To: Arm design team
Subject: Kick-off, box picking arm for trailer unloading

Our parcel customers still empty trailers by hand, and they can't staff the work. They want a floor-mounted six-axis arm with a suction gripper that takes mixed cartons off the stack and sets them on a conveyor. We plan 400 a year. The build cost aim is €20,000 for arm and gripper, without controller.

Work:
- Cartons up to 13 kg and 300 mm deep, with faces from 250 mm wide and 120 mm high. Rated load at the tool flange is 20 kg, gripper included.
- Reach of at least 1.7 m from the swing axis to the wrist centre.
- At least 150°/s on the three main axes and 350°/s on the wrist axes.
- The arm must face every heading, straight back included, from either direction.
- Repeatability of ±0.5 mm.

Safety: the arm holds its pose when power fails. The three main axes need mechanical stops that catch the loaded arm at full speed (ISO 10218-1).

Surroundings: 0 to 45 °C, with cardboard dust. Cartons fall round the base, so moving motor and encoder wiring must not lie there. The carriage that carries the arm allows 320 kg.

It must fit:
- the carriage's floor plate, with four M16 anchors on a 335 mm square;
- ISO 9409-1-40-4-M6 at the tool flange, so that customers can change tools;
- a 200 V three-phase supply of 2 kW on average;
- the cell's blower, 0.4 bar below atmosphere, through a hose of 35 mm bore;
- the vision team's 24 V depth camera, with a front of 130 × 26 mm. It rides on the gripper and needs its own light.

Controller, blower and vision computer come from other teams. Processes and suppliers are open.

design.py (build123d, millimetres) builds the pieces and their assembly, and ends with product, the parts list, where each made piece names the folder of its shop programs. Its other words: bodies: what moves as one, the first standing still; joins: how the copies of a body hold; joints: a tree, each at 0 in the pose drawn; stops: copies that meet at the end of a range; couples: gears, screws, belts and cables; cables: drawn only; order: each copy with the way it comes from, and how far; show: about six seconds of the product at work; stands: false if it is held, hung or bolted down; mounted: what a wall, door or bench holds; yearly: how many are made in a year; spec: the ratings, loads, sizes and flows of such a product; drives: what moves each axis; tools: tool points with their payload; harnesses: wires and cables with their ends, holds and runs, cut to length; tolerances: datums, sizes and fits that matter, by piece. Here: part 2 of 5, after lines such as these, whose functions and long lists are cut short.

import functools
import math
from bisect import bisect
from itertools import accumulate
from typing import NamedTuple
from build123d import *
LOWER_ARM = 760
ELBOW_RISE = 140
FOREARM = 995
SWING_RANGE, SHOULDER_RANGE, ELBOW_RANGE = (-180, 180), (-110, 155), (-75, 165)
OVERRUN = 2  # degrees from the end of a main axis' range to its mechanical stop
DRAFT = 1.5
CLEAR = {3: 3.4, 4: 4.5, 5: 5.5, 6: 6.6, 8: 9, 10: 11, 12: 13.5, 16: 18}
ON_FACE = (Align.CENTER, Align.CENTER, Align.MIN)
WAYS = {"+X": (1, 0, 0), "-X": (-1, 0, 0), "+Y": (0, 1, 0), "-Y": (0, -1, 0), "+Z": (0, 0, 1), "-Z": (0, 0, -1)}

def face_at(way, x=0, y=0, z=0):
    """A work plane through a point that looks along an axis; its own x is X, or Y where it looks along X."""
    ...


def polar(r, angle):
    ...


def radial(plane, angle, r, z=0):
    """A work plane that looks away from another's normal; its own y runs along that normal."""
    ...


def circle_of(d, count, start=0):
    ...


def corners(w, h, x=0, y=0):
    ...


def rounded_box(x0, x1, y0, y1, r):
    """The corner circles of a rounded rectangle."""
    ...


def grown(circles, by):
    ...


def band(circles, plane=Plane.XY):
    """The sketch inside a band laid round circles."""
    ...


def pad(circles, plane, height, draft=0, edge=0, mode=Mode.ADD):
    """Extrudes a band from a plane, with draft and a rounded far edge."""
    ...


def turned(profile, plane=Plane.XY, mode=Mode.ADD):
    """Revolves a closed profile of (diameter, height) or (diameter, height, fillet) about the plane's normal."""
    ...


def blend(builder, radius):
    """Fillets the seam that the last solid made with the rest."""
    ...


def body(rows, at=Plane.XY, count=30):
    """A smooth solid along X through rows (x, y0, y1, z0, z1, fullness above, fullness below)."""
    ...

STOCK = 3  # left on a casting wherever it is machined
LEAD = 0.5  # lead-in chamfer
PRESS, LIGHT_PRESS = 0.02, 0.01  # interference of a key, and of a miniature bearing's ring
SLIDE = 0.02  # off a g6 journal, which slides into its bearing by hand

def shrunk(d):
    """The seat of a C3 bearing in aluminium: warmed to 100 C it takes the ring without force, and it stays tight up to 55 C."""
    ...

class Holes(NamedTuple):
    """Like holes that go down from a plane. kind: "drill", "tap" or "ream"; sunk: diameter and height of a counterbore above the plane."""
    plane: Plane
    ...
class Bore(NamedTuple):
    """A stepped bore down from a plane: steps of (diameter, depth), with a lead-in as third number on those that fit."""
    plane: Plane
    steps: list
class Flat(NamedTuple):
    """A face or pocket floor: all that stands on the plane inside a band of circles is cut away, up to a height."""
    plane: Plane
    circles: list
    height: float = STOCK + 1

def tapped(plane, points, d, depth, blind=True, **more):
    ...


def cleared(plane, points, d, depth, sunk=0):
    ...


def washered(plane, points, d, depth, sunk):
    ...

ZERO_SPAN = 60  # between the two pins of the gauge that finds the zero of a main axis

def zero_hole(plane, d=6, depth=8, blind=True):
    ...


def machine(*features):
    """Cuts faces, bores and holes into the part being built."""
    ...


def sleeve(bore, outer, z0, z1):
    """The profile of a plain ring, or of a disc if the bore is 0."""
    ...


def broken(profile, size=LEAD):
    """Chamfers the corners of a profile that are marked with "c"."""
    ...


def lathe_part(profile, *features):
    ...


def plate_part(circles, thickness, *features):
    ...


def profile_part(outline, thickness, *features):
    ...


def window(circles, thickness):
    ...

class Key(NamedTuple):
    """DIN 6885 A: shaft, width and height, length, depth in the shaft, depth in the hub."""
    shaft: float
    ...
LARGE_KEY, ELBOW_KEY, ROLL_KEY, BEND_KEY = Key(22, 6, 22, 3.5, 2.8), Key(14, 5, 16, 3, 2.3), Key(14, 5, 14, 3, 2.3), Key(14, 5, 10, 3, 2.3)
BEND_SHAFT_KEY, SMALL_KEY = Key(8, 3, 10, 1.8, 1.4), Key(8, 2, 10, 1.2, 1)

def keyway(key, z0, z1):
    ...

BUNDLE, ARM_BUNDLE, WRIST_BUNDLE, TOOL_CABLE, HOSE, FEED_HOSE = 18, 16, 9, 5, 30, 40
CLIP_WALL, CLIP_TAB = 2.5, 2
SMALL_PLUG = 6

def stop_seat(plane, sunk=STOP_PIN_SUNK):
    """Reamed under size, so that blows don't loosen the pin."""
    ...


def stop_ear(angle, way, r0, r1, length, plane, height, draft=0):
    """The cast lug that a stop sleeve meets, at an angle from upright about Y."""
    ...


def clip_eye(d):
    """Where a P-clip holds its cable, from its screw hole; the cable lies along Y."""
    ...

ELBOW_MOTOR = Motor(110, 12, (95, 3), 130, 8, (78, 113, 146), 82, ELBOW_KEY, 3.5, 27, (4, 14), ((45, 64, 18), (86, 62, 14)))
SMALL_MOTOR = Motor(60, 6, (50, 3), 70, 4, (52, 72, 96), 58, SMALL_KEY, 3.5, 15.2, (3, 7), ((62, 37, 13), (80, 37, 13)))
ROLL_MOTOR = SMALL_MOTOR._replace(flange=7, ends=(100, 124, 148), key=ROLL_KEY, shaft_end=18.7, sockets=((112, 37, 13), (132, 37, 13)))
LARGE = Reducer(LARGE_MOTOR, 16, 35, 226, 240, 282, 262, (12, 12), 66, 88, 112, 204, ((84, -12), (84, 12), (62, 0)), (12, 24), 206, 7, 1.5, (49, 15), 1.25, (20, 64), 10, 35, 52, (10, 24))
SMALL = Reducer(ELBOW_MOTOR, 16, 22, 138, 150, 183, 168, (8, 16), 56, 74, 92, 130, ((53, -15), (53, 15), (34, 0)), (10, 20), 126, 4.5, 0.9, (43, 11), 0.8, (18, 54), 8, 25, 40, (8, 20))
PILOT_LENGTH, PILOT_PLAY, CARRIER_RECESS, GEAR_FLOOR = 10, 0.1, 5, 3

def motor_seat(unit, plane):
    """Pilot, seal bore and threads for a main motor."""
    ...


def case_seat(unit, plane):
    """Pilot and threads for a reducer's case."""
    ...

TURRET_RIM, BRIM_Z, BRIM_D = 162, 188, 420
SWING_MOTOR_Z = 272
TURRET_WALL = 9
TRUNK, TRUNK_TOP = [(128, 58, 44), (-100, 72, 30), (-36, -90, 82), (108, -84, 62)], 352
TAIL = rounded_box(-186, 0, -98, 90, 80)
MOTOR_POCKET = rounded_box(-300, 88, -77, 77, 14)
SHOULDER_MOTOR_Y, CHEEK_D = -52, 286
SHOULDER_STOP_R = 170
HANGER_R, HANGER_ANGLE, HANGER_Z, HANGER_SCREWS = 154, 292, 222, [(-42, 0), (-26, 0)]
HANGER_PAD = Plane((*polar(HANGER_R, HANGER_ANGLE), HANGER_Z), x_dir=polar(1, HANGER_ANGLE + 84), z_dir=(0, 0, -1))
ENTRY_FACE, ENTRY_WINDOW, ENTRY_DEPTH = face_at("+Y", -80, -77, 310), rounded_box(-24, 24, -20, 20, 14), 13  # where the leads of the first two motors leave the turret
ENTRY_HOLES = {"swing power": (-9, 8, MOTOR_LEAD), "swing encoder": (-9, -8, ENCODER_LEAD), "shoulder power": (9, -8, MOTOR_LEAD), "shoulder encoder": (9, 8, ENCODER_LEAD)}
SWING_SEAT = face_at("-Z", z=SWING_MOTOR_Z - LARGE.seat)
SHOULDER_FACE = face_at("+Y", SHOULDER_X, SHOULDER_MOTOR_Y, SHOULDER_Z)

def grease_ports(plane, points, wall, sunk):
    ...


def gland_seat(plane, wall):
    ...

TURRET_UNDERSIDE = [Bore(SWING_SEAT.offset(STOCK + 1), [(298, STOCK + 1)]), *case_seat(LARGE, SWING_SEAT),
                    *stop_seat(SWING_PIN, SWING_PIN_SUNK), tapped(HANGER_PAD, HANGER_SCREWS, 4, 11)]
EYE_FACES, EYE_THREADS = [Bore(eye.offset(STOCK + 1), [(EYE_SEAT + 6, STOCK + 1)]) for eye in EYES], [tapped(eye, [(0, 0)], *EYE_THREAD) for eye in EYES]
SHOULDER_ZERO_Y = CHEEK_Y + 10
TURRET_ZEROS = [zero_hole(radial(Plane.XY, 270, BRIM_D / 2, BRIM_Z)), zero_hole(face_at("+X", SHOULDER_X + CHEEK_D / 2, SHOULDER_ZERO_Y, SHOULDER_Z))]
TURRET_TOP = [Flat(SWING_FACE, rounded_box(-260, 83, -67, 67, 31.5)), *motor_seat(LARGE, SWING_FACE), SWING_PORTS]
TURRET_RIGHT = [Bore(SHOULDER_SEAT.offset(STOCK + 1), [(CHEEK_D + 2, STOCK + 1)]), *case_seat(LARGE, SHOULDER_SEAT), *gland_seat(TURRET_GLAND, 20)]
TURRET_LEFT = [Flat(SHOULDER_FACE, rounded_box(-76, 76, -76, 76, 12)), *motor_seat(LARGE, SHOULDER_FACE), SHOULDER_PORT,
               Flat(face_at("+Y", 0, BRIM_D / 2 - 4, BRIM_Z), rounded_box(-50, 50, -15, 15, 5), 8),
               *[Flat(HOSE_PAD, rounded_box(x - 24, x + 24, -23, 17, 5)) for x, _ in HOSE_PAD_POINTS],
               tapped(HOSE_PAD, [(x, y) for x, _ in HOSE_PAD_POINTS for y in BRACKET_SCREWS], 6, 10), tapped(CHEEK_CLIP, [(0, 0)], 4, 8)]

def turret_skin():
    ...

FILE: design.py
@functools.cache
def turret_hollow():
    """The swing reducer's pot, and the cable way round it and up inside the walls."""
    seat, deck = SWING_SEAT.origin.Z - STOCK, SWING_MOTOR_Z - LARGE.wall
    with BuildPart() as room:
        pad(grown([TRUNK[0], *TRUNK[2:]], -TURRET_WALL), Plane.XY.offset(BRIM_Z + 10), TRUNK_TOP - BRIM_Z - 10 - TURRET_WALL, DRAFT, 6)
        pad(grown(MOTOR_POCKET, TURRET_WALL + 3), Plane.XY.offset(BRIM_Z), 200, mode=Mode.SUBTRACT)
        turned([(0, TURRET_RIM - 10), (360, TURRET_RIM - 10), (360, 196, 6), (318, 230, 4), (0, 230)])
        pad(grown(TAIL, -TURRET_WALL - 1), Plane.XY.offset(BRIM_Z), deck + 8 - BRIM_Z, 2, 5)
        turned([(0, seat), (292, seat), (292, 240, 6), (254, 250), (254, SWING_MOTOR_Z - 4, 6), (0, SWING_MOTOR_Z - 4)], mode=Mode.SUBTRACT)
        turned([(0, seat - 5), (LARGE.cavity, seat - 5), (LARGE.cavity, deck, 3), (0, deck)])
        pad(rounded_box(-52, -16, -20, 30, 8), Plane(HANGER_PAD.location * Rot(180, 0, 0)), 22, mode=Mode.SUBTRACT)
        pad(ENTRY_WINDOW, ENTRY_FACE.offset(-28), 35)
    return room.part


@functools.cache
def cheek_hollow():
    with BuildPart() as room:
        turned([(0, -LARGE.wall), (124, -LARGE.wall), (150, -LARGE.wall - 10), (200, -LARGE.wall - 10), (LARGE.cavity, -LARGE.wall - 17, 3), (LARGE.cavity, -LARGE.seat - 15), (0, -LARGE.seat - 15)], SHOULDER_FACE)
    return room.part


def make_turret():
    with BuildPart() as turret:
        add(turret_skin())
        add([turret_hollow(), cheek_hollow()], mode=Mode.SUBTRACT)
        machine(*TURRET_UNDERSIDE, *TURRET_TOP, *TURRET_RIGHT, *TURRET_LEFT, *EYE_FACES, *EYE_THREADS, *TURRET_ZEROS)
    return turret.part


# The tongue under which the moving end of the harness is tied: x runs along the harness, y is the height. The ties go on loose over its hook
HANGER_T, HANGER_ARM, LOOP_TOP, TONGUE = 10, 7, 196, (205.5, 211.5)
CABLE_HANGER = [(-49, HANGER_Z - HANGER_ARM), (-19, HANGER_Z - HANGER_ARM), (-15, TONGUE[0]), (14, TONGUE[0]), (20, TONGUE[0] + 2), (20, TONGUE[1] + 3), (14, TONGUE[1] + 3), (12, TONGUE[1]),
                (-10, TONGUE[1]), (-14, HANGER_Z), (-49, HANGER_Z)]
CABLE_HANGER_HOLES = cleared(face_at("-Y", 0, HANGER_Z - HANGER_ARM, HANGER_T / 2), HANGER_SCREWS, 4, HANGER_ARM)


def make_cable_hanger():
    return profile_part(CABLE_HANGER, HANGER_T, CABLE_HANGER_HOLES)


def make_cable_entry():
    """A rubber block, slit to each hole, that closes on the four jackets as it is pushed into its window."""
    with BuildPart() as entry:
        pad(grown(ENTRY_WINDOW, 0.3), face_at("-Z"), ENTRY_DEPTH, 0, 2)
        pad(grown(ENTRY_WINDOW, 3), Plane.XY, 3, 0, 1)
        machine(*[Holes(Plane.XY.offset(3), [(x, y)], d, ENTRY_DEPTH + 3) for x, y, d in ENTRY_HOLES.values()])
    return entry.part


# ---------------------------------------------------------------- lower arm
ALONG_ARM = Plane((0, 0, 0), x_dir=(0, 0, 1), z_dir=(1, 0, 0))
# height, inner and outer side (to the right of the centre plane), back, front, fullness in front and behind
BEAM = [(20, 165, 188, -96, 100, 3, 3), (70, 163, 214, -80, 100, 3, 3.5), (125, 161, 250, -52, 100, 3.5, 4.5), (190, 160, 256, -32, 96, 4, 4), (300, 162, 256, -26, 92, 4, 3.5),
        (520, 162, 256, -26, 88, 4, 3.5), (600, 152, 248, -32, 86, 4, 3.5), (680, 140, 212, -56, 82, 3.5, 3.5), (740, 140, 176, -66, 70, 3, 3), (800, 140, 148, -44, 44, 2.5, 2.5)]
CHANNEL = [(60, 202, 244, -10, 58, 3, 3), (120, 202, 244, -12, 60, 3, 3), (200, 170, 247, -22, 86, 4, 3.5), (300, 170, 248, -18, 84, 4, 3.5), (520, 170, 248, -18, 80, 4, 3.5),
           (570, 172, 244, -18, 76, 4, 3.5), (640, 201, 240, -10, 58, 3, 3), (720, 202, 240, -10, 58, 3, 3)]
MOUTHS = [rounded_box(-14, 62, 40, 134, 16), rounded_box(-14, 62, 604, 740, 16)]
MOUTH_FLOOR = -200
BEAM_MID = 32
SHOULDER_HUB, ELBOW_HUB = 276, 192
ELBOW_STOP_R, ELBOW_ZERO_ANGLE, ELBOW_ZERO_Y = 120, 157.5, -78
SHOULDER_CLOCK, ELBOW_CLOCK = 30, -30
ELBOW_MOTOR_Y = -44
SHOULDER_HUB_FACE = face_at("+Y", y=SHOULDER_MOTOR_Y - LARGE.output + CARRIER_RECESS)
ELBOW_HUB_FACE = face_at("+Y", 0, ELBOW_MOTOR_Y - SMALL.output + CARRIER_RECESS, LOWER_ARM)

SHOULDER_BOLTS = washered(face_at("-Y", y=-184), LARGE.carrier_holes(-SHOULDER_CLOCK), 12, 29, sunk=26)
ELBOW_BOLTS = washered(face_at("-Y", 0, -152, LOWER_ARM), SMALL.carrier_holes(-ELBOW_CLOCK), 10, 25, sunk=44)
HUB_PORTS = [grease_ports(face_at("-Y", y=-192), [(0, 0)], 37, 6), grease_ports(face_at("-Y", 0, -164, LOWER_ARM), [(0, 0)], 37, 10)]
MOUTH_CLIPS = tapped(face_at("-Y", y=MOUTH_FLOOR), [(42, 108), (42, 650)], 6, 12)
ARM_HOSE_CLIPS = tapped(face_at("-Y", y=-258), [(BEAM_MID - 22, 200), (BEAM_MID - 22, 520)], 6, 12, blind=False)
SAND_HOLES = Holes(face_at("+Y", y=-165), [(BEAM_MID - 8, -240), (BEAM_MID - 8, -410)], 22, 10, sunk=(32, 6))
ARM_DOWELS = [unit.dowel_hole(face.offset(-CARRIER_RECESS), clock) for unit, face, clock in ((LARGE, SHOULDER_HUB_FACE, SHOULDER_CLOCK), (SMALL, ELBOW_HUB_FACE, ELBOW_CLOCK))]
ARM_PINS = [face_at("+Y", 0, -153, SHOULDER_STOP_R), face_at("+Y", 0, ELBOW_HUB_FACE.origin.Y, LOWER_ARM - ELBOW_STOP_R)]
ARM_ZEROS = [zero_hole(face_at("+X", SHOULDER_HUB / 2, SHOULDER_ZERO_Y - ZERO_SPAN)), zero_hole(radial(face_at("+Y", z=LOWER_ARM), ELBOW_ZERO_ANGLE, ELBOW_HUB / 2, ELBOW_ZERO_Y - ZERO_SPAN))]
HUB_STOCK = 5.8
HUB_SEATS = [Bore(face.offset(HUB_STOCK), [(d + 4, HUB_STOCK), (unit.output_d, HUB_STOCK + CARRIER_RECESS, LEAD)]) for face, d, unit in ((SHOULDER_HUB_FACE, SHOULDER_HUB, LARGE), (ELBOW_HUB_FACE, ELBOW_HUB, SMALL))]
ARM_INSIDE = [*HUB_SEATS, *ARM_DOWELS, *stop_seat(ARM_PINS[0]), *stop_seat(ARM_PINS[1]), SAND_HOLES]
ARM_OUTSIDE = [*[Flat(ARM_HOSE_CLIPS.plane, rounded_box(-20, 50, z - 16, z + 16, 5)) for _, z in ARM_HOSE_CLIPS.points],
               SHOULDER_BOLTS, ELBOW_BOLTS, *HUB_PORTS, MOUTH_CLIPS, ARM_HOSE_CLIPS]


@functools.cache
def arm_skin():
    with BuildPart() as skin:
        add(body(BEAM, ALONG_ARM))
        turned([(0, STOCK), (SHOULDER_HUB, STOCK), (SHOULDER_HUB - 4, -28, 16), (0, -37)], SHOULDER_HUB_FACE)
        blend(skin, 8)
        turned([(0, STOCK), (ELBOW_HUB, STOCK), (ELBOW_HUB - 2, -15, 12), (120, -32, 40), (0, -37)], ELBOW_HUB_FACE)
        blend(skin, 8)
        for pin in ARM_PINS:
            turned([(0, STOCK), (36, STOCK), (48, -32), (0, -32)], pin)
        for _, z in ARM_HOSE_CLIPS.points:
            for way, reach in (("+X", 44), ("-X", 8)):
                pad(rounded_box(-261, -244, -13, 13, 5), face_at(way, z=z), reach, DRAFT, 2)
    return skin.part


@functools.cache
def arm_hollow():
    with BuildPart() as room:
        add(body(CHANNEL, ALONG_ARM))
        for mouth in MOUTHS:
            pad(mouth, face_at("-Y", y=MOUTH_FLOOR), 70)
        turned([(0, 0), (50, 0), (42, -37, 8), (0, -37)], ARM_PINS[0], Mode.SUBTRACT)
    return room.part


def make_lower_arm():
    with BuildPart() as arm:
        add(arm_skin())
        add(arm_hollow(), mode=Mode.SUBTRACT)
        machine(*ARM_INSIDE, *ARM_OUTSIDE, *ARM_ZEROS)
    return arm.part


def make_hole_plug():
    """Its barb snaps behind the wall."""
    d, grip = SAND_HOLES.d, 6.3
    return lathe_part([(0, 2), (30, 2, 1), (30, 0), (d, 0), (d, -grip), (d + 1, -grip), (d - 1, -grip - 3), (d - 2.4, -grip - 3), (d - 2.4, 0), (0, 0)])


# ---------------------------------------------------------------- elbow housing
BARREL_D, BARREL_LEFT, BARREL_RIGHT, MOTOR_WELL = 200, 72, -128, 162
ROLL_SECTION = [(44, 40, 26), (0, 42, 26), (-68, 40, 26), (-68, -40, 26), (0, -42, 26), (44, -40, 26)]
HOUSING_REAR, HOUSING_FRONT, HOUSING_WALL = -80, 160, 7
HOUSING_WEB = [(0, 0, 84), (126, 88, 28), (20, 110, 30)]
RIB_TOP, RIB_XS, RIB_YS = 213, (5, 125), (-56, 30)
FRONT_POINTS = corners(132, 100, -12)
FRONT_DOWELS, FRONT_DOWEL_D, DOWEL_SLOT_PLAY = [(-40, 52), (-40, -52)], 5, 1
REAR_POINTS = corners(136, 104, -12)
USER_HOLE = (45, -60)
USER_RING = (16, 24, 8)  # closes the gap between the housing's top and the deck: bore, outside, height as squeezed
USER_SEAT = face_at("+Z", z=RIB_TOP - USER_RING[2])
HOUSING_GLAND = face_at("-Y", 126, -97, 86)
SPARE_PORT = face_at("+Y", 0, 72, 145)


def dowel_seats(plane, depth, blind):
    """For the roll gear case's dowels: the first locates in a hole, the second clocks in a slot that points at the first. Both are H7."""
    first, (x, y) = FRONT_DOWELS
    hole = Holes(plane, [first], FRONT_DOWEL_D, depth, "ream", blind)
    return [hole, Flat(plane.offset(-hole.pilot[1]), [(x, y + side * DOWEL_SLOT_PLAY / 2, FRONT_DOWEL_D / 2) for side in (1, -1)], hole.pilot[1])]


ELBOW_FACE = face_at("+Y", y=ELBOW_MOTOR_Y)
ELBOW_SEAT = face_at("-Y", y=ELBOW_MOTOR_Y - SMALL.seat)
BARREL_END = face_at("+Y", y=BARREL_LEFT)
FRONT_FACE = face_at("+X", HOUSING_FRONT, 0, ELBOW_RISE)
REAR_FACE = face_at("-X", HOUSING_REAR, 0, ELBOW_RISE)
RIB_FACE = face_at("+Z", z=RIB_TOP)
WELL_POINTS = circle_of(172, 4, 45)
RIB_POINTS = [(x, y) for x in RIB_XS for y in RIB_YS]
ELBOW_PORT = grease_ports(face_at("-X", -95, -72, 0), [(0, 0)], 25, 5)
HOUSING_ZERO = zero_hole(radial(face_at("+Y"), ELBOW_ZERO_ANGLE, BARREL_D / 2 - 1, ELBOW_ZERO_Y))
HOUSING_RIGHT = [Flat(face_at("-Y", y=BARREL_RIGHT), rounded_box(-102, 102, -102, 102, 90)),
                 Bore(face_at("-Y", y=BARREL_RIGHT), [(SMALL.flange + 3, ELBOW_SEAT.origin.Y - BARREL_RIGHT)]), *case_seat(SMALL, ELBOW_SEAT), *gland_seat(HOUSING_GLAND, 26)]
HOUSING_LEFT = [Flat(BARREL_END, rounded_box(-102, 102, -102, 102, 90)), Bore(ELBOW_FACE.offset(STOCK), [(MOTOR_WELL - 10, STOCK)]), *motor_seat(SMALL, ELBOW_FACE), tapped(BARREL_END, WELL_POINTS, 4, 8),
                *gland_seat(SPARE_PORT, 12)]
HOUSING_AHEAD = [Flat(FRONT_FACE, grown(ROLL_SECTION, 3)), tapped(FRONT_FACE, FRONT_POINTS, 6, 16, blind=False), *dowel_seats(FRONT_FACE, 7, blind=True)]
HOUSING_BEHIND = [Flat(REAR_FACE, grown(ROLL_SECTION, 1)), tapped(REAR_FACE, REAR_POINTS, 4, 10, blind=False), ELBOW_PORT]
HOUSING_TOP = [Flat(RIB_FACE, rounded_box(-15, 145, -80, 55, 5)), tapped(RIB_FACE, RIB_POINTS, 6, 14, blind=False), Holes(USER_SEAT, [USER_HOLE], 14, 6, sunk=(26, 3))]


@functools.cache
def housing_skin():
    with BuildPart() as web:
        for way, side, width in (("-Y", 1, 88), ("+Y", -1, 64)):
            pad([(x, side * z, r) for x, z, r in HOUSING_WEB][::side], face_at(way), width, DRAFT, 16)
    with BuildPart() as skin:
        turned([(0, BARREL_RIGHT - STOCK), (BARREL_D - 6, BARREL_RIGHT - STOCK), (BARREL_D, 0), (BARREL_D - 4, BARREL_LEFT + STOCK, 12), (0, BARREL_LEFT + STOCK)], face_at("+Y").rotated((0, 90, 0)))
        pad(ROLL_SECTION, face_at("+X", HOUSING_REAR - STOCK, 0, ELBOW_RISE), HOUSING_FRONT - HOUSING_REAR + 2 * STOCK)
        blend(skin, 5)
        add(web.part)
        blend(skin, 4)
        for way, rib in (("-Y", 70), ("+Y", 44)):
            for x in RIB_XS:
                pad(rounded_box(-13, 13, -7, 7, 5), face_at(way, x, 0, RIB_TOP - 4), rib, DRAFT, 2)
        turned([(0, -24), (48, -24), (42, 2), (0, 2)], HOUSING_GLAND)
        turned([(0, -6), (44, -6), (42, 2), (0, 2)], SPARE_PORT)
        for end, way in zip(ELBOW_RANGE, (-1, 1)):
            stop_ear(180 + end + way * OVERRUN, way, ELBOW_STOP_R - 40, ELBOW_STOP_R + 18, 34, face_at("-Y"), -BARREL_RIGHT - 1, DRAFT)
    return skin.part


@functools.cache
def housing_hollow():
    """Roll motor room, elbow motor well and the throat between them."""
    with BuildPart() as room:
        pad(grown(ROLL_SECTION, -HOUSING_WALL), face_at("+X", HOUSING_REAR + 10, 0, ELBOW_RISE), HOUSING_FRONT - HOUSING_REAR - 26)
        pad(rounded_box(-85, 40, -42, 36, 8), FRONT_FACE.offset(-25), 40)
        pad(rounded_box(-82, 58, -54, 54, 36), REAR_FACE.offset(-20), 35)
        turned([(0, 2), (MOTOR_WELL, 2, 3), (MOTOR_WELL, 12), (MOTOR_WELL + 16, 24, 6), (MOTOR_WELL + 16, 88, 6), (MOTOR_WELL, 100), (MOTOR_WELL, 135), (0, 135)], ELBOW_FACE)
        pad([(0, 0, 70), (126, 88, 17), (0, 100, 45)], face_at("-Y", y=52), 94)
        pad([(99, 38, 12), (125, 85, 16), (72, 110, 16), (66, 80, 12)], face_at("-Y", y=-20), 56, 0, 4)
        turned([(0, -28), (SMALL.circle - 12, -28), (SMALL.circle + 18, -22), (SMALL.circle + 18, 0), (0, 0)], ELBOW_SEAT, Mode.SUBTRACT)
    return room.part


@functools.cache
def housing_pot():
    with BuildPart() as room:
        turned([(0, -SMALL.wall), (SMALL.cavity, -SMALL.wall, 3), (SMALL.cavity, -SMALL.seat - STOCK), (SMALL.flange - 2, -SMALL.seat - STOCK), (SMALL.flange - 2, -100), (0, -100)], ELBOW_FACE)
    return room.part


def make_elbow_housing():
    with BuildPart() as housing:
        add(housing_skin())
        add([housing_hollow(), housing_pot()], mode=Mode.SUBTRACT)
        machine(*HOUSING_RIGHT, *HOUSING_LEFT, *HOUSING_AHEAD, *HOUSING_BEHIND, *HOUSING_TOP, HOUSING_ZERO)
    return housing.part


WELL_COVER_D, WELL_COVER_T, WELL_COVER_HOLE = 184, 2, ELBOW_MOTOR.cap + 10  # with room for the rubber ring that closes on the motor


def make_elbow_motor_cover():
    return lathe_part(sleeve(WELL_COVER_HOLE, WELL_COVER_D, 0, WELL_COVER_T), cleared(Plane.XY.offset(WELL_COVER_T), WELL_POINTS, 4, WELL_COVER_T))


class Cover(NamedTuple):
    """A cast dish, with its sealing face on z = 0."""
    outline: list
    height: float
    draft: float
    edge: float
    wall: float
    points: list
    seat: float  # of the screw heads

    @property
    def rim(self):
        return Flat(face_at("-Z"), grown(self.outline, 6))

    @property
    def holes(self):
        return cleared(Plane.XY.offset(self.seat), self.points, 4, self.seat, sunk=self.height - self.seat + 1)


COVER_STOCK = 2
REAR_COVER = Cover(rounded_box(-94, 70, -67, 67, 27), 26, 6, 16, 4, REAR_POINTS, 9)


def cover_skin(cover):
    with BuildPart() as skin:
        pad(cover.outline, Plane.XY.offset(-COVER_STOCK), cover.height + COVER_STOCK, cover.draft, cover.edge)
    return skin.part


def cover_hollow(cover):
    with BuildPart() as room:
        pad(grown(cover.outline, -cover.wall), Plane.XY.offset(-COVER_STOCK), cover.height + COVER_STOCK - cover.wall, cover.draft, cover.edge - cover.wall)
        for x, y in cover.points:
            turned([(0, -COVER_STOCK), (15, -COVER_STOCK), (18, cover.height), (0, cover.height)], face_at("+Z", x, y), Mode.SUBTRACT)
    return room.part


def make_cover(cover):
    with BuildPart() as dish:
        add(cover_skin(cover))
        add(cover_hollow(cover), mode=Mode.SUBTRACT)
        machine(cover.rim, cover.holes)
    return dish.part


def make_rear_cover():
    return make_cover(REAR_COVER)


# ---------------------------------------------------------------- toothed belts HTD 3M and their pulleys: z is the height above the hub's foot
BELT_PITCH, BELT_WIDTH, GROOVE_D, GROOVE_DEPTH = 3, 9, 2, 1.3
PULLEY_TEETH, LARGE_PULLEY_TEETH, ROLL_PULLEY_TEETH = 40, 44, 48
SMALL_HUB, TEETH_Z, TEETH_END, CAP_END, NOSE_END = 12, 3, 13, 14.5, 16
ABUTMENT = 10.5  # against the inner ring of a 688


def pitch_r(teeth):
    return teeth * BELT_PITCH / (2 * math.pi)


def tip_d(teeth):
    return 2 * pitch_r(teeth) - 0.76


def rim_d(teeth):
    return round(2 * pitch_r(teeth)) + 4


class Belt(NamedTuple):
    """Teeth of the belt, of the driven pulley and of the motor's."""
    teeth: int
    driven: int
    driver: int

    @property
    def span(self):
        free = BELT_PITCH * (self.teeth - (self.driven + self.driver) / 2) / 2
        return free - (pitch_r(self.driven) - pitch_r(self.driver)) ** 2 / (2 * free)


ROLL_BELT, BEND_BELT, TWIST_BELT = Belt(81, ROLL_PULLEY_TEETH, LARGE_PULLEY_TEETH), Belt(229, LARGE_PULLEY_TEETH, PULLEY_TEETH), Belt(149, PULLEY_TEETH, PULLEY_TEETH)


class Pulley(NamedTuple):
    """foot: where its hub stands; top: of its cap; tight: interference on its shaft."""
    teeth: int
    key: Key
    foot: float = 0
    top: float = CAP_END
    tight: float = 0


# At peak torque the keys press on their hubs with 29 MPa (roll motor), 39 (bend motor) and 48 (twist) in aluminium.
# The bend shaft's pulley is steel and pressed on: the fit alone bears five times the peak, and the key alone would have 90 MPa.
TWIST_PULLEY, BEND_MOTOR_PULLEY, BEND_PULLEY = Pulley(PULLEY_TEETH, SMALL_KEY), Pulley(PULLEY_TEETH, BEND_KEY), Pulley(LARGE_PULLEY_TEETH, BEND_SHAFT_KEY, tight=PRESS)
ROLL_MOTOR_PULLEY = Pulley(LARGE_PULLEY_TEETH, ROLL_KEY, SMALL_MOTOR.shaft_end - ROLL_MOTOR.shaft_end, NOSE_END)


def pulley_profile(wheel):
    bore, hub, rim, tip = wheel.key.shaft - wheel.tight, ABUTMENT if wheel.key.shaft < ABUTMENT else 24, rim_d(wheel.teeth), tip_d(wheel.teeth)
    collar = [(hub, wheel.foot + 0.5), (24, wheel.foot + 0.5)] if hub == ABUTMENT else []
    return broken([(bore, wheel.foot, "c"), (hub, wheel.foot), *collar, (24, TEETH_Z - 1), (rim, TEETH_Z - 1), (rim, TEETH_Z), (tip, TEETH_Z), (tip, TEETH_END), (24, TEETH_END, "c"), (24, SMALL_HUB), (bore, SMALL_HUB)], 0.3)


def cap_profile(wheel):
    """A second flange, or else a cone that leads the pulley into its belt."""
    under, over = (rim_d(wheel.teeth),) * 2 if wheel.top == CAP_END else (tip_d(wheel.teeth), tip_d(wheel.teeth) - 4)
    return broken([(CLEAR[3], SMALL_HUB), (23.9, SMALL_HUB, "c"), (23.9, TEETH_END + 0.1), (under, TEETH_END + 0.1), (under, TEETH_END + 1.2), (over, wheel.top), (6.72, wheel.top), (CLEAR[3], wheel.top - 1.66)], 0.3)


def belt_grooves(teeth):
    with BuildSketch(Plane.XY.offset(TEETH_Z), mode=Mode.PRIVATE) as grooves:
        with PolarLocations(tip_d(teeth) / 2 - GROOVE_DEPTH + GROOVE_D, teeth):
            SlotOverall(2 * GROOVE_D, GROOVE_D)
    extrude(grooves.sketch, amount=TEETH_END - TEETH_Z, mode=Mode.SUBTRACT)


def keyed_pulley(wheel):
    with BuildPart() as pulley:
        turned(pulley_profile(wheel))
        belt_grooves(wheel.teeth)
        keyway(wheel.key, wheel.foot, SMALL_HUB)
    return pulley.part


def make_pulley():
    return keyed_pulley(TWIST_PULLEY)


def make_large_pulley():
    return keyed_pulley(BEND_PULLEY)


def make_bend_motor_pulley():
    return keyed_pulley(BEND_MOTOR_PULLEY)


def make_roll_motor_pulley():
    return keyed_pulley(ROLL_MOTOR_PULLEY)


def make_pulley_cap():
    return lathe_part(cap_profile(TWIST_PULLEY))


def make_large_pulley_cap():
    return lathe_part(cap_profile(BEND_PULLEY))


def make_pulley_nose():
    return lathe_part(cap_profile(ROLL_MOTOR_PULLEY))


def make_belt(belt):
    """Round the driven pulley at the origin and the motor's on the -X side."""
    large, small, length = pitch_r(belt.driven), pitch_r(belt.driver), BELT_PITCH * belt.teeth
    wrap = math.acos((small - large) / belt.span)

    def along(s, inward):
        s = (s + length / 2) % length - length / 2
        straight, left = abs(s) - large * wrap, length / 2 - abs(s)
        if left < small * (math.pi - wrap):
            point = Vector(-belt.span, 0) + Vector(*polar(small - inward, 180 - math.degrees(left / small)))
        else:
            angle = math.degrees(min(abs(s) / large, wrap))
            point = Vector(*polar(large - inward, angle)) + Vector(*polar(max(straight, 0), angle + 90))
        return point.X, math.copysign(point.Y, s)

    tooth, plane = [(-0.95, 0.38), (-0.45, 1.5), (0.45, 1.5), (0.95, 0.38)], Plane.XY.offset((TEETH_Z + TEETH_END - BELT_WIDTH) / 2)
    with BuildPart() as loop:
        pad([(0, 0, large + 0.8), (-belt.span, 0, small + 0.8)], plane, BELT_WIDTH)
        with BuildSketch(plane):
            Polygon(*[along(k * BELT_PITCH + s, inward) for k in range(belt.teeth) for s, inward in tooth], align=None)
        extrude(amount=BELT_WIDTH, mode=Mode.SUBTRACT)
    return loop.part


# ---------------------------------------------------------------- roll drive: z is the distance along the forearm from the elbow
ROLL_PLATE_T = 6
GEAR_CASE_Z, GEAR_CASE_FLANGE, ROLL_SEAT, NOSE_D = HOUSING_FRONT + ROLL_PLATE_T, 12, 216, 130
ROLL_RATIO, ROLL_MOTOR_OFFSET, ROLL_SLIDE = 80, -ROLL_BELT.span, (-1.5, 2.5)  # the motor slides out to tension its belt, and in until the teeth pass each other
ROLL_BODY, ROLL_FLANGE, ROLL_FLANGE_T, ROLL_OUTPUT_D, ROLL_INPUT_D, ROLL_BORE = 90, 110, 9, 76, 42, 29  # hollow strain wave unit, size 25, sealed with its grease
ROLL_BACK, ROLL_INPUT_Z, ROLL_OUTPUT_Z = ROLL_SEAT - 27.5, ROLL_SEAT - 33.5, ROLL_SEAT + 21
ROLL_CASE_POINTS, ROLL_OUTPUT_POINTS, ROLL_INPUT_POINTS = circle_of(102, 12, 15), circle_of(57, 12), circle_of(35.5, 6)
TUBE_POINTS, GUIDE_POINTS, COLLAR_R = circle_of(120, 6, 30), circle_of(33.5, 3), 60
COLLAR_POINTS = [polar(COLLAR_R, 90 * k + side * 8) for k in range(4) for side in (-1, 1)]  # in pairs, where a driver passes the flats of the head
ROLL_ZERO = (0, COLLAR_R)  # a pin passes all three collars at zero
TUBE_D, COLLAR_D, COLLAR_START, TUBE_END, COLLAR_JOINT, COLLAR_END, TUBE_FLANGE_T = 104, 130, 402, 424, 437, 450, 20
NECK_D, NECK_BORE = 88, 78
ROLL_BEARING = (80, 100, 10)  # 6816
ROLL_BEARING_Z = TUBE_END - 22
ROLL_WEB = 7
GUIDE_D, GUIDE_BORE, GUIDE_FLANGE_T = 26, 21, 3

ROLL_MOTOR_POINTS = [(ROLL_MOTOR_OFFSET + x, y) for x, y in ROLL_MOTOR.holes]
ROLL_PLATE_FACE = Plane.XY.offset(ROLL_PLATE_T)
ROLL_PLATE_SLOTS = [window([(x + slide, y, d / 2) for slide in ROLL_SLIDE], ROLL_PLATE_T) for x, y, d in [(ROLL_MOTOR_OFFSET, 0, ROLL_MOTOR.pilot[0] + 0.4), *[(*point, CLEAR[4]) for point in ROLL_MOTOR_POINTS]]]
KEEPER_POINTS = [(-58, 56), (-58, -56)]  # two screws keep plate and gear case together on the bench
NUT_PLATE, NUT_PLATE_T = rounded_box(-28.5, 28.5, -30, 30, 5), 3  # the motor's threads, captive in the gear case

NUT_PLATE_HOLES = [Holes(Plane.XY.offset(NUT_PLATE_T), [(0, 0)], rim_d(ROLL_BELT.driver) + 3, NUT_PLATE_T), tapped(Plane.XY.offset(NUT_PLATE_T), ROLL_MOTOR.holes, 4, NUT_PLATE_T, blind=False)]
ROLL_PLATE_CUTS = [cleared(ROLL_PLATE_FACE, FRONT_POINTS, 6, ROLL_PLATE_T), Bore(ROLL_PLATE_FACE, [(GUIDE_D, ROLL_PLATE_T, LEAD)]),
                   tapped(ROLL_PLATE_FACE, GUIDE_POINTS, 3, ROLL_PLATE_T, blind=False), tapped(ROLL_PLATE_FACE, KEEPER_POINTS, 4, ROLL_PLATE_T, blind=False),
                   *dowel_seats(ROLL_PLATE_FACE, ROLL_PLATE_T, blind=False)]


def make_roll_motor_plate():
    return plate_part(ROLL_SECTION, ROLL_PLATE_T, *ROLL_PLATE_SLOTS, *ROLL_PLATE_CUTS)


def make_nut_plate():
    return plate_part(NUT_PLATE, NUT_PLATE_T, *NUT_PLATE_HOLES)


GEAR_CASE_REAR, GEAR_CASE_FRONT = face_at("-Z", z=GEAR_CASE_Z), face_at("+Z", z=ROLL_SEAT)
GEAR_CASE_BOLTS = cleared(face_at("+Z", z=GEAR_CASE_Z + GEAR_CASE_FLANGE), FRONT_POINTS, 6, GEAR_CASE_FLANGE, sunk=3)
TUBE_BOLTS = cleared(face_at("-Z", z=GEAR_CASE_Z + 9), TUBE_POINTS, 5, ROLL_SEAT - GEAR_CASE_Z - 9 + STOCK, sunk=9)
KEEPER_BOLTS = cleared(face_at("+Z", z=GEAR_CASE_Z + 10.5), KEEPER_POINTS, 4, 10.5, sunk=4.5)
BELT_ROOM = [Flat(GEAR_CASE_REAR.offset(-3.3), rounded_box(-82.7, -18, -30.2, 30.2, 5), 3.3), Flat(GEAR_CASE_REAR.offset(-18.5), rounded_box(-79, -10, -24, 24, 20), 15.2)]
# A port over each span of the belt shows that it is seated, and takes the tension gauge
SIGHT_THREAD, SIGHT_X, SIGHT_Y, SIGHT_Z = 16, -26, 68, GEAR_CASE_Z + 11
SIGHT_FACES = [face_at(way, SIGHT_X, WAYS[way][1] * SIGHT_Y, SIGHT_Z) for way in ("+Y", "-Y")]
SIGHT_PORTS = [port for face in SIGHT_FACES for port in (Holes(face, [(0, 0)], 14, 46), tapped(face, [(0, 0)], SIGHT_THREAD, 14, fine=1.5))]
GEAR_CASE_BEHIND = [Flat(GEAR_CASE_REAR, grown(ROLL_SECTION, 6)), Holes(GEAR_CASE_REAR, FRONT_DOWELS, FRONT_DOWEL_D, 8, "ream", True), TUBE_BOLTS, *BELT_ROOM]
GEAR_CASE_AHEAD = [Flat(GEAR_CASE_FRONT, rounded_box(-72, 72, -72, 72, 60)), Bore(GEAR_CASE_FRONT, [(ROLL_BODY, ROLL_SEAT - GEAR_CASE_Z, LEAD)]),
                   tapped(GEAR_CASE_FRONT, ROLL_CASE_POINTS, 4, 9), GEAR_CASE_BOLTS, KEEPER_BOLTS]


def gear_case_skin():
    with BuildPart() as skin:
        pad(ROLL_SECTION, Plane.XY.offset(GEAR_CASE_Z - STOCK), GEAR_CASE_FLANGE + 2 + STOCK, DRAFT, 4)
        loft([band([(0, 0, NOSE_D / 2 + 1.5), (-50, 0, 41.5)], Plane.XY.offset(GEAR_CASE_Z + 8)).face(),
              band([(0, 0, NOSE_D / 2), (-3, 0, NOSE_D / 2 - 1.5)], Plane.XY.offset(ROLL_SEAT + STOCK)).face()])
        pad(rounded_box(SIGHT_X - 14, SIGHT_X + 14, 1.5 - SIGHT_Y, SIGHT_Y - 1.5, 4), Plane.XY.offset(GEAR_CASE_Z + 8), 16, DRAFT, 3)
    return skin.part


def make_roll_gear_case():
    with BuildPart() as case:
        add(gear_case_skin())
        machine(*GEAR_CASE_BEHIND, *GEAR_CASE_AHEAD, *SIGHT_PORTS)
    return case.part


ROLL_PULLEY_Z = HOUSING_FRONT + ROLL_MOTOR.shoulder - ROLL_MOTOR_PULLEY.foot
ROLL_PULLEY_SEAT = ROLL_INPUT_Z - ROLL_PULLEY_Z
ROLL_PULLEY = broken([(ROLL_BORE, TEETH_Z, "c"), (tip_d(ROLL_PULLEY_TEETH), TEETH_Z, "c"), (tip_d(ROLL_PULLEY_TEETH), TEETH_END), (rim_d(ROLL_PULLEY_TEETH), TEETH_END), (rim_d(ROLL_PULLEY_TEETH), ROLL_PULLEY_SEAT + 3, "c"),
                      (ROLL_INPUT_D, ROLL_PULLEY_SEAT + 3, "c"), (ROLL_INPUT_D, ROLL_PULLEY_SEAT), (ROLL_BORE, ROLL_PULLEY_SEAT)], 0.4)
ROLL_PULLEY_HOLES = cleared(face_at("-Z", z=TEETH_Z), ROLL_INPUT_POINTS, 3, ROLL_PULLEY_SEAT - TEETH_Z)


def make_roll_pulley():
    with BuildPart() as pulley:
        turned(ROLL_PULLEY)
        belt_grooves(ROLL_PULLEY_TEETH)
        machine(ROLL_PULLEY_HOLES)
    return pulley.part


def plain_threads(points, d, z0, z1):
    with Locations(*[(x, y, z0) for x, y in points]):
        Cylinder(d / 2, z1 - z0, align=ON_FACE, mode=Mode.SUBTRACT)


def make_roll_reducer_housing():
    top = ROLL_SEAT + ROLL_FLANGE_T
    return lathe_part(broken([(35.1, ROLL_BACK), (ROLL_BODY, ROLL_BACK, "c"), (ROLL_BODY, ROLL_SEAT), (ROLL_FLANGE, ROLL_SEAT), (ROLL_FLANGE, top, "c"), (ROLL_BODY, top),
                              (ROLL_BODY, ROLL_OUTPUT_Z - 4, "c"), (ROLL_OUTPUT_D + 0.1, ROLL_OUTPUT_Z - 4), (ROLL_OUTPUT_D + 0.1, ROLL_SEAT + 13), (ROLL_OUTPUT_D + 8.1, ROLL_SEAT + 9),
                              (ROLL_OUTPUT_D + 0.1, ROLL_SEAT + 5), (ROLL_OUTPUT_D + 0.1, ROLL_SEAT + 2), (64.2, ROLL_SEAT + 2), (64.2, ROLL_BACK + 8), (35.1, ROLL_BACK + 8)]),
                      cleared(Plane.XY.offset(top), ROLL_CASE_POINTS, 4, ROLL_FLANGE_T))


def make_roll_reducer_output():
    """The crossed roller bearing's inner ring, with the flexspline."""
    with BuildPart() as output:
        turned(broken([(35.1, ROLL_OUTPUT_Z), (ROLL_OUTPUT_D, ROLL_OUTPUT_Z, "c"), (ROLL_OUTPUT_D, ROLL_SEAT + 13), (ROLL_OUTPUT_D + 8, ROLL_SEAT + 9), (ROLL_OUTPUT_D, ROLL_SEAT + 5),
                       (ROLL_OUTPUT_D, ROLL_SEAT + 2.3), (64, ROLL_SEAT + 2.3), (64, ROLL_BACK + 9), (62, ROLL_BACK + 9), (62, ROLL_SEAT + 4), (35.1, ROLL_SEAT + 4)]))
        plain_threads(ROLL_OUTPUT_POINTS, 4, ROLL_OUTPUT_Z - 10, ROLL_OUTPUT_Z)
    return output.part


def make_roll_wave_generator():
    with BuildPart() as shaft:
        turned(sleeve(ROLL_BORE, 35, ROLL_INPUT_Z, ROLL_OUTPUT_Z - 1))
        turned(sleeve(ROLL_BORE, ROLL_INPUT_D, ROLL_INPUT_Z, ROLL_BACK - 0.1))
        turned(sleeve(ROLL_BORE, 61.8, ROLL_BACK + 8.1, ROLL_BACK + 18))
        plain_threads(ROLL_INPUT_POINTS, 3, ROLL_INPUT_Z, ROLL_INPUT_Z + 4.5)
    return shaft.part


ROLL_TUBE = broken([(ROLL_FLANGE, ROLL_SEAT, "c"), (NOSE_D, ROLL_SEAT, "c"), (NOSE_D, ROLL_SEAT + TUBE_FLANGE_T, "c"), (TUBE_D + 6, ROLL_SEAT + TUBE_FLANGE_T),
                    (TUBE_D, ROLL_SEAT + TUBE_FLANGE_T + 6), (TUBE_D, COLLAR_START - 32), (COLLAR_D, COLLAR_START), (COLLAR_D, TUBE_END, "c"), (shrunk(ROLL_BEARING[1]), TUBE_END, "c"),
                    (shrunk(ROLL_BEARING[1]), ROLL_BEARING_Z), (93, ROLL_BEARING_Z), (93, ROLL_SEAT + 15), (ROLL_FLANGE, ROLL_SEAT + 15)], 0.8)
ROLL_TUBE_HOLES = [tapped(face_at("-Z", z=ROLL_SEAT), TUBE_POINTS, 5, 15), zero_hole(face_at("+Z", *ROLL_ZERO, TUBE_END), 4)]
ROLL_SHAFT = broken([(ROLL_OUTPUT_D, ROLL_OUTPUT_Z - 3, "c"), (79.5, ROLL_OUTPUT_Z - 3, "c"), (79.5, ROLL_BEARING_Z - 3), (ROLL_BEARING[0] - SLIDE, ROLL_BEARING_Z - 1), (ROLL_BEARING[0] - SLIDE, TUBE_END + 1),
                     (COLLAR_D, TUBE_END + 1, "c"), (COLLAR_D, COLLAR_JOINT, "c"), (NECK_BORE - 0.04, COLLAR_JOINT), (NECK_BORE - 0.04, COLLAR_JOINT + 4, "c"), (68, COLLAR_JOINT + 4, "c"),
                     (68, ROLL_OUTPUT_Z + ROLL_WEB), (48, ROLL_OUTPUT_Z + ROLL_WEB), (48, ROLL_OUTPUT_Z), (ROLL_OUTPUT_D, ROLL_OUTPUT_Z)])
ROLL_SHAFT_HOLES = [cleared(face_at("-Z", z=ROLL_OUTPUT_Z), ROLL_OUTPUT_POINTS, 4, ROLL_WEB), tapped(Plane.XY.offset(COLLAR_JOINT), COLLAR_POINTS, 6, COLLAR_JOINT - TUBE_END - 1, blind=False),
                    zero_hole(face_at("+Z", *ROLL_ZERO, COLLAR_JOINT), 4, COLLAR_JOINT - TUBE_END - 1, False)]
CABLE_GUIDE = broken([(GUIDE_BORE, HOUSING_FRONT - GUIDE_FLANGE_T, "c"), (39.6, HOUSING_FRONT - GUIDE_FLANGE_T), (39.6, HOUSING_FRONT), (GUIDE_D - 0.1, HOUSING_FRONT),
                      (GUIDE_D - 0.1, ROLL_OUTPUT_Z + 10, "c"), (GUIDE_BORE, ROLL_OUTPUT_Z + 10, "c")])
CABLE_GUIDE_HOLES = cleared(face_at("-Z", z=HOUSING_FRONT - GUIDE_FLANGE_T), GUIDE_POINTS, 3, GUIDE_FLANGE_T)


def make_roll_tube():
    return lathe_part(ROLL_TUBE, *ROLL_TUBE_HOLES)


def make_roll_shaft():
    return lathe_part(ROLL_SHAFT, *ROLL_SHAFT_HOLES)


def make_cable_guide():
    return lathe_part(CABLE_GUIDE, CABLE_GUIDE_HOLES)


def make_cable_bush():
    return lathe_part([(WRIST_BUNDLE, -3), (GUIDE_D, -3), (GUIDE_D, 0), (GUIDE_BORE + 0.4, 0), (GUIDE_BORE + 0.4, 10), (GUIDE_BORE - 2, 12), (WRIST_BUNDLE, 12)])


# ---------------------------------------------------------------- forearm
HEAD_START, HEAD_HALF, HEAD_SIDE, HEAD_WIDTH, FORK_GAP = 600, 52, 54, 158, 84  # the cored insides of the covers stand 3.5 off the pulley caps
HEAD_OUTLINE = [(FOREARM, 0, HEAD_HALF), (HEAD_START + 25, HEAD_HALF - 25, 25), (HEAD_START + 25, 25 - HEAD_HALF, 25)]
FORK_ROOT = [(FOREARM - 88, 0, 10), (FOREARM - 140, 40, 10), (FOREARM - 140, -40, 10)]
FORK_DEPTH, FORK_FILLET = 115, 4
FORK_CHEEKS = Flat(Plane.XY.offset(-HEAD_SIDE), rounded_box(FOREARM - 76, FOREARM + 80, -FORK_GAP / 2, FORK_GAP / 2, 11), 2 * HEAD_SIDE)  # milled wherever the wrist sweeps
BEND_MOTOR_X, TWIST_MOTOR_X = FOREARM - BEND_BELT.span, FOREARM - TWIST_BELT.span
MOTOR_PLATE_T, MOTOR_PLATE_SLOTS, SLOT_PLAY = 4, corners(40, 78), 5
MOTOR_PLATE = rounded_box(-34, 34, -45, 45, 4)
WRIST_COVER = Cover(HEAD_OUTLINE, HEAD_WIDTH / 2 - HEAD_SIDE, DRAFT, 14, 3.5, [(x, z) for x in (632, 783, 925) for z in (43, -43)], 9)
BEND_PILOT, BEVEL_PILOT, BEND_ZERO_R = 76, 58, 44
BEND_HOUSING_POINTS, BEVEL_HOUSING_POINTS = circle_of(86, 8), circle_of(68, 6)
HEAD_CLIP = face_at("+Y", 658, -WRIST_BUNDLE / 2 - CLIP_WALL, clip_eye(WRIST_BUNDLE).position.X + 16)
COLLAR_FACE = face_at("-X", COLLAR_JOINT)


def forearm_side(way, pilot, points, motor_x):
    side, prong = WAYS[way][1] * HEAD_SIDE, HEAD_SIDE - FORK_GAP / 2 + STOCK
    face, eye = face_at(way, y=side), face_at(way, FOREARM, side)
    return [Flat(face, grown(HEAD_OUTLINE, 3)), Bore(eye, [(pilot, prong + 1, LEAD)]), tapped(eye, points, 4, prong, blind=False),
            tapped(face, WRIST_COVER.points, 4, 8), tapped(face, [(motor_x + x, z) for x, z in MOTOR_PLATE_SLOTS], 4, 9)]


FOREARM_LEFT = [*forearm_side("+Y", BEND_PILOT, BEND_HOUSING_POINTS, BEND_MOTOR_X), tapped(HEAD_CLIP, [(0, 0)], 4, 10, blind=False)]
FOREARM_RIGHT = [*forearm_side("-Y", BEVEL_PILOT, BEVEL_HOUSING_POINTS, TWIST_MOTOR_X), zero_hole(face_at("-Y", FOREARM + BEND_ZERO_R, -HEAD_SIDE), 4, HEAD_SIDE - FORK_GAP / 2 + STOCK, False)]
FOREARM_END = [Flat(COLLAR_FACE, rounded_box(-68, 68, -68, 68, 60)), Bore(COLLAR_FACE, [(NECK_BORE, 5, LEAD)]), cleared(COLLAR_FACE, COLLAR_POINTS, 6, COLLAR_END - COLLAR_JOINT + 2),
               zero_hole(face_at("-X", COLLAR_JOINT, *ROLL_ZERO), 4, COLLAR_END - COLLAR_JOINT + 2, False)]
COLLAR_BACK = sleeve(NECK_D + 3, COLLAR_D + 2, COLLAR_END, COLLAR_END + STOCK)


@functools.cache
def forearm_skin():
    with BuildPart() as skin:
        for way in ("+Y", "-Y"):
            pad(grown(HEAD_OUTLINE, HEAD_SIDE * math.tan(math.radians(DRAFT))), face_at(way), HEAD_SIDE + STOCK, DRAFT)
        turned([(0, COLLAR_JOINT - STOCK), (COLLAR_D, COLLAR_JOINT - STOCK), (COLLAR_D, COLLAR_END + 1.5), (NECK_D, COLLAR_END + 2, 1.5), (NECK_D, HEAD_START + 30), (0, HEAD_START + 30)], face_at("+X"))
        blend(skin, 4)
    return skin.part


@functools.cache
def forearm_hollow():
    with BuildPart() as room:
        turned(sleeve(0, NECK_BORE - 4, COLLAR_JOINT - 20, HEAD_START + 30), face_at("+X"))
        for way in ("+Y", "-Y"):
            pad(rounded_box(HEAD_START + 8, FOREARM - FORK_DEPTH - 7, -46, 46, 16), face_at(way), HEAD_SIDE - 14, 0, 5)
            pad(rounded_box(640, FOREARM - FORK_DEPTH - 10, -33, 33, 6), face_at(way), HEAD_SIDE + 15)
        pad(rounded_box(-9, 9, -14, 60, 5), face_at("-Y", *HEAD_CLIP.origin), 10, mode=Mode.SUBTRACT)
    return room.part


@functools.cache
def fork_slot():
    side, cored = face_at("-Y", y=FORK_GAP / 2 - STOCK), FORK_GAP - 2 * STOCK
    with BuildPart() as slot:
        pad(rounded_box(FOREARM - FORK_DEPTH, FOREARM + 62, -62, 62, 4), side, cored)
        pad(FORK_ROOT, side, cored, mode=Mode.SUBTRACT)
        fillet([edge for edge in slot.edges().filter_by(Axis.Y).group_by(Axis.X)[0] if abs(edge.center().Z) < HEAD_HALF], 2 * FORK_FILLET)
        fillet(slot.faces().filter_by(Axis.Y).edges(), FORK_FILLET)
    return slot.part


def make_forearm():
    with BuildPart() as forearm:
        add(forearm_skin())
        add([forearm_hollow(), fork_slot()], mode=Mode.SUBTRACT)
        machine(*FOREARM_LEFT, *FOREARM_RIGHT, FORK_CHEEKS, *FOREARM_END)
        turned(COLLAR_BACK, face_at("+X"), Mode.SUBTRACT)
    return forearm.part


def make_wrist_cover():
    return make_cover(WRIST_COVER)


MOTOR_PLATE_BORE = SMALL_MOTOR.pilot[0] + 0.4
MOTOR_PLATE_THREADS = tapped(Plane.XY.offset(MOTOR_PLATE_T), SMALL_MOTOR.holes, 4, MOTOR_PLATE_T, blind=False)
MOTOR_PLATE_OPENINGS = [[(x - SLOT_PLAY / 2, y, CLEAR[4] / 2), (x + SLOT_PLAY / 2, y, CLEAR[4] / 2)] for x, y in MOTOR_PLATE_SLOTS]


def make_wrist_motor_plate():
    return plate_part(MOTOR_PLATE, MOTOR_PLATE_T, Holes(MOTOR_PLATE_THREADS.plane, [(0, 0)], MOTOR_PLATE_BORE, MOTOR_PLATE_T), MOTOR_PLATE_THREADS,
                      *[window(slot, MOTOR_PLATE_T) for slot in MOTOR_PLATE_OPENINGS])


# ---------------------------------------------------------------- wrist: z is the distance from the wrist centre
BODY_D, BODY_HALF, SNOUT_D, SNOUT_END = 100, 41, 80, 58
SMALL_BEARING, BEND_BEARING, SUPPORT_BEARING, SLIM_SEAL = (8, 16, 5), (70, 90, 10), (50, 65, 7), (10, 14, 3)  # 688, 6814, 6810
BEND_BEARING_Z, SUPPORT_BEARING_Z = BODY_HALF - BEND_BEARING[2], BODY_HALF - SUPPORT_BEARING[2]
BEND_RATIO, TWIST_RATIO = 81, 51  # in both the flexspline stands still and the circular spline is the output
SPLINE_D, SPLINE_Z, SPLINE_TOP, CUP_Z, CUP_BOSS_Z = 85, 16.5, 26.5, 48.3, 42  # strain wave cup set, size 25; the fine teeth of all three strain wave gears are left off
CUP_BORE, CUP_BOSS, CUP_SCREW, CUP_POINTS, CUP_DOWELS = 20, 40, 6, circle_of(30, 8, 22.5), circle_of(34, 2, 90)
SPLINE_POINTS = circle_of(75, 12)
SPLINE_SCREWS = SPLINE_POINTS[1:]  # the hole over the twist shaft stays empty
TWIST_PILOT, TWIST_SEAT, TWIST_OUTPUT_D, TWIST_OUTPUT_Z = 64, SNOUT_END + 19, 60, SNOUT_END + 26.5  # strain wave unit of the hat type, size 17, whose bearing takes 124 N m of tilt
TWIST_POINTS, FLANGE_FIXINGS = circle_of(74, 12, 15), circle_of(54, 16, 11.25)
CHAMBER_D, MITRE_MODULE, MITRE_TEETH, MITRE_FRONT, MITRE_BACK = 30, 1.25, 20, 10, 21
# Shims are picked at assembly in steps of 0.05: one behind each mitre gear for its backlash, and one under the bevel housing for 0.02 to 0.07 of end play in the fork.
MITRE_SHIM, FORK_SHIM_T = (8.1, 10, 0.3), 0.5
HUB_Z, SHAFT_END = HEAD_SIDE + SMALL_MOTOR.shoulder, HEAD_SIDE + SMALL_MOTOR.shaft_end
CARTRIDGE_SEAT, CARTRIDGE_POINTS = SNOUT_END - 8, circle_of(42, 4, 45)
BEND_PAIR, BEVEL_PAIR, TWIST_PAIR = (31, HUB_Z), (MITRE_BACK + MITRE_SHIM[2], HUB_Z), (MITRE_BACK + MITRE_SHIM[2], 64)  # the outer faces of each pair of 688
BEND_HEAD_Z, TWIST_HUB_END = 19.5, 80
MITRE_KEY_Z, BEND_KEY_Z, TWIST_KEY_Z, HUB_KEY_Z = 15.5, 25.5, 73.5, HEAD_SIDE - SMALL_MOTOR.key_z
HOUSING_FLANGE_T = 3

# The three gear rooms share one grease. Each has a plug: in the bend housing, behind the mitre gears and in the middle of the tool flange.
BODY_LEFT_FACE, BODY_RIGHT_FACE, SNOUT_FACE = face_at("+Y", y=BODY_HALF), face_at("-Y", y=-BODY_HALF), face_at("+X", SNOUT_END)
SPLINE_SEAT, MITRE_PORT = face_at("+Y", y=SPLINE_Z), face_at("-X", -BODY_D / 2, -8)
BODY_LEFT = [Flat(BODY_LEFT_FACE, rounded_box(-53, 53, -53, 53, 40)),
             Bore(BODY_LEFT_FACE, [(shrunk(BEND_BEARING[1]), BEND_BEARING[2], LEAD), (SPLINE_D, BODY_HALF - SPLINE_Z, LEAD)]),
             tapped(SPLINE_SEAT, SPLINE_SCREWS, 4, 11), Holes(SPLINE_SEAT, [(-6, 0)], 8, SPLINE_Z + 6)]
BODY_RIGHT = [Flat(BODY_RIGHT_FACE, rounded_box(-53, 53, -53, 53, 40)),
              Bore(BODY_RIGHT_FACE, [(shrunk(SUPPORT_BEARING[1]), SUPPORT_BEARING[2], LEAD), (60, BODY_HALF - 20), (CHAMBER_D, BODY_HALF - 2)]),
              zero_hole(face_at("-Y", BEND_ZERO_R, -BODY_HALF), 4, 5)]
BODY_AHEAD = [Flat(SNOUT_FACE, rounded_box(-43, 43, -43, 43, 30)), Bore(SNOUT_FACE, [(TWIST_PILOT, SNOUT_END - CARTRIDGE_SEAT, LEAD), (34, SNOUT_END - CARTRIDGE_SEAT + 2), (CHAMBER_D - 2, SNOUT_END - 5)]),
              tapped(SNOUT_FACE, TWIST_POINTS, 3, 7), tapped(face_at("+X", CARTRIDGE_SEAT), CARTRIDGE_POINTS, 3, 7)]
BODY_ROUND = [Holes(MITRE_PORT, [(0, 0)], 5, 36), tapped(MITRE_PORT, [(0, 0)], SMALL_PLUG, 8, blind=False),
              zero_hole(face_at("+Z", 44, 0, SNOUT_D / 2), 4, 6)]  # a gauge reaches from here to the tool flange's dowel hole


def wrist_body_skin():
    with BuildPart() as skin:
        turned([(0, -BODY_HALF - 2), (BODY_D - 2, -BODY_HALF - 2), (BODY_D, 0), (BODY_D - 2, BODY_HALF + 2), (0, BODY_HALF + 2)], face_at("+Y"))
        turned([(0, 0), (SNOUT_D, 0), (SNOUT_D, SNOUT_END + 2), (0, SNOUT_END + 2)], face_at("+X"))
        blend(skin, 2)
    return skin.part


def make_wrist_body():
    with BuildPart() as wrist:
        add(wrist_body_skin())
        machine(*BODY_LEFT, *BODY_RIGHT, *BODY_AHEAD, *BODY_ROUND)
    return wrist.part


END_PLAY = 0.1  # behind the outer 688 of a pair, so that the spacer is never shorter than the shoulders are apart
TRACK_BORE = SMALL_BEARING[0] + 0.03  # E7, in the hardened and ground spacers on which a lip seal runs


def bearing_pair(start, end, sealed=True):
    """The inside of a housing with a 688 at each end, from the outer end inward; a lip seal sits behind the outer one."""
    seat, middle, width, (_, seal, lip) = SMALL_BEARING[1] - LIGHT_PRESS, 13, SMALL_BEARING[2], SLIM_SEAL
    floor = end - width - END_PLAY
    behind = [(seal, floor), (seal, end - width - lip - 0.5), (middle, end - width - lip - 0.5)] if sealed else [(middle, floor)]
    return [(seat, end, "c"), (seat, floor), *behind, (middle, start + width), (seat, start + width), (seat, start, "c")]


FLANGE_TOP = HEAD_SIDE + HOUSING_FLANGE_T
FLANGE_FACE, END_WALL = Plane.XY.offset(FLANGE_TOP), FLANGE_TOP - CUP_Z
BEND_HOUSING = broken([(65, BEND_BEARING_Z, "c"), (BEND_BEARING[0] - SLIDE, BEND_BEARING_Z, "c"), (BEND_BEARING[0] - SLIDE, BODY_HALF), (BEND_PILOT - 0.04, BODY_HALF, "c"), (BEND_PILOT - 0.04, HEAD_SIDE),
                       (94, HEAD_SIDE), (94, FLANGE_TOP, "c"), (CUP_BORE, FLANGE_TOP), (CUP_BORE, CUP_Z, "c"), (65, CUP_Z)], 0.4)
BEND_PORT = tapped(FLANGE_FACE, [(27, 0)], SMALL_PLUG, END_WALL, blind=False)
# The flexspline is centred by the bend cap and clocked by one dowel; its eight M6 screws carry 215 N m by friction, against a peak of 178
BEND_HOUSING_HOLES = [cleared(FLANGE_FACE, BEND_HOUSING_POINTS, 4, HOUSING_FLANGE_T), tapped(FLANGE_FACE, CUP_POINTS, CUP_SCREW, END_WALL, blind=False), Holes(FLANGE_FACE, CUP_DOWELS[:1], 3, END_WALL, "ream"), BEND_PORT]
CLAMP_RING_Z = CUP_BOSS_Z - 2  # the bend cap centres the flexspline, spreads its screws' load and carries the input shaft
BEND_CAP = broken([(CUP_BORE - 0.6, BEND_PAIR[0], "c"), (CUP_BORE - 0.6, CLAMP_RING_Z), (CUP_BOSS - 1, CLAMP_RING_Z), (CUP_BOSS - 1, CUP_BOSS_Z, "c"), (CUP_BORE - SLIDE, CUP_BOSS_Z), (CUP_BORE - SLIDE, HUB_Z, "c"),
                   *bearing_pair(*BEND_PAIR)], 0.3)
BEND_CAP_HOLES = cleared(face_at("-Z", z=CLAMP_RING_Z), CUP_POINTS, CUP_SCREW, CUP_BOSS_Z - CLAMP_RING_Z)
BEVEL_FLANGE, BEVEL_FLANGE_Z = 77, HEAD_SIDE + FORK_SHIM_T
BEVEL_HOUSING = broken([(26, BEVEL_PAIR[0], "c"), (26, SUPPORT_BEARING_Z), (SUPPORT_BEARING[0] - SLIDE, SUPPORT_BEARING_Z, "c"), (SUPPORT_BEARING[0] - SLIDE, BODY_HALF), (54, BODY_HALF), (54, BODY_HALF + 1),
                        (BEVEL_PILOT - 0.04, BODY_HALF + 1, "c"), (BEVEL_PILOT - 0.04, BEVEL_FLANGE_Z), (BEVEL_FLANGE, BEVEL_FLANGE_Z), (BEVEL_FLANGE, HUB_Z, "c"), *bearing_pair(*BEVEL_PAIR)], 0.4)
BEVEL_HOUSING_HOLES = cleared(Plane.XY.offset(HUB_Z), BEVEL_HOUSING_POINTS, 4, HUB_Z - BEVEL_FLANGE_Z)
FORK_SHIM_HOLES = [cleared(Plane.XY.offset(FORK_SHIM_T), BEVEL_HOUSING_POINTS, 4, FORK_SHIM_T), Holes(Plane.XY.offset(FORK_SHIM_T), [(0, 0)], BEVEL_PILOT + 0.5, FORK_SHIM_T)]
CARTRIDGE_FACE = SNOUT_END + 1.5  # its rim centres the twist reducer, and stays clear of the flexspline
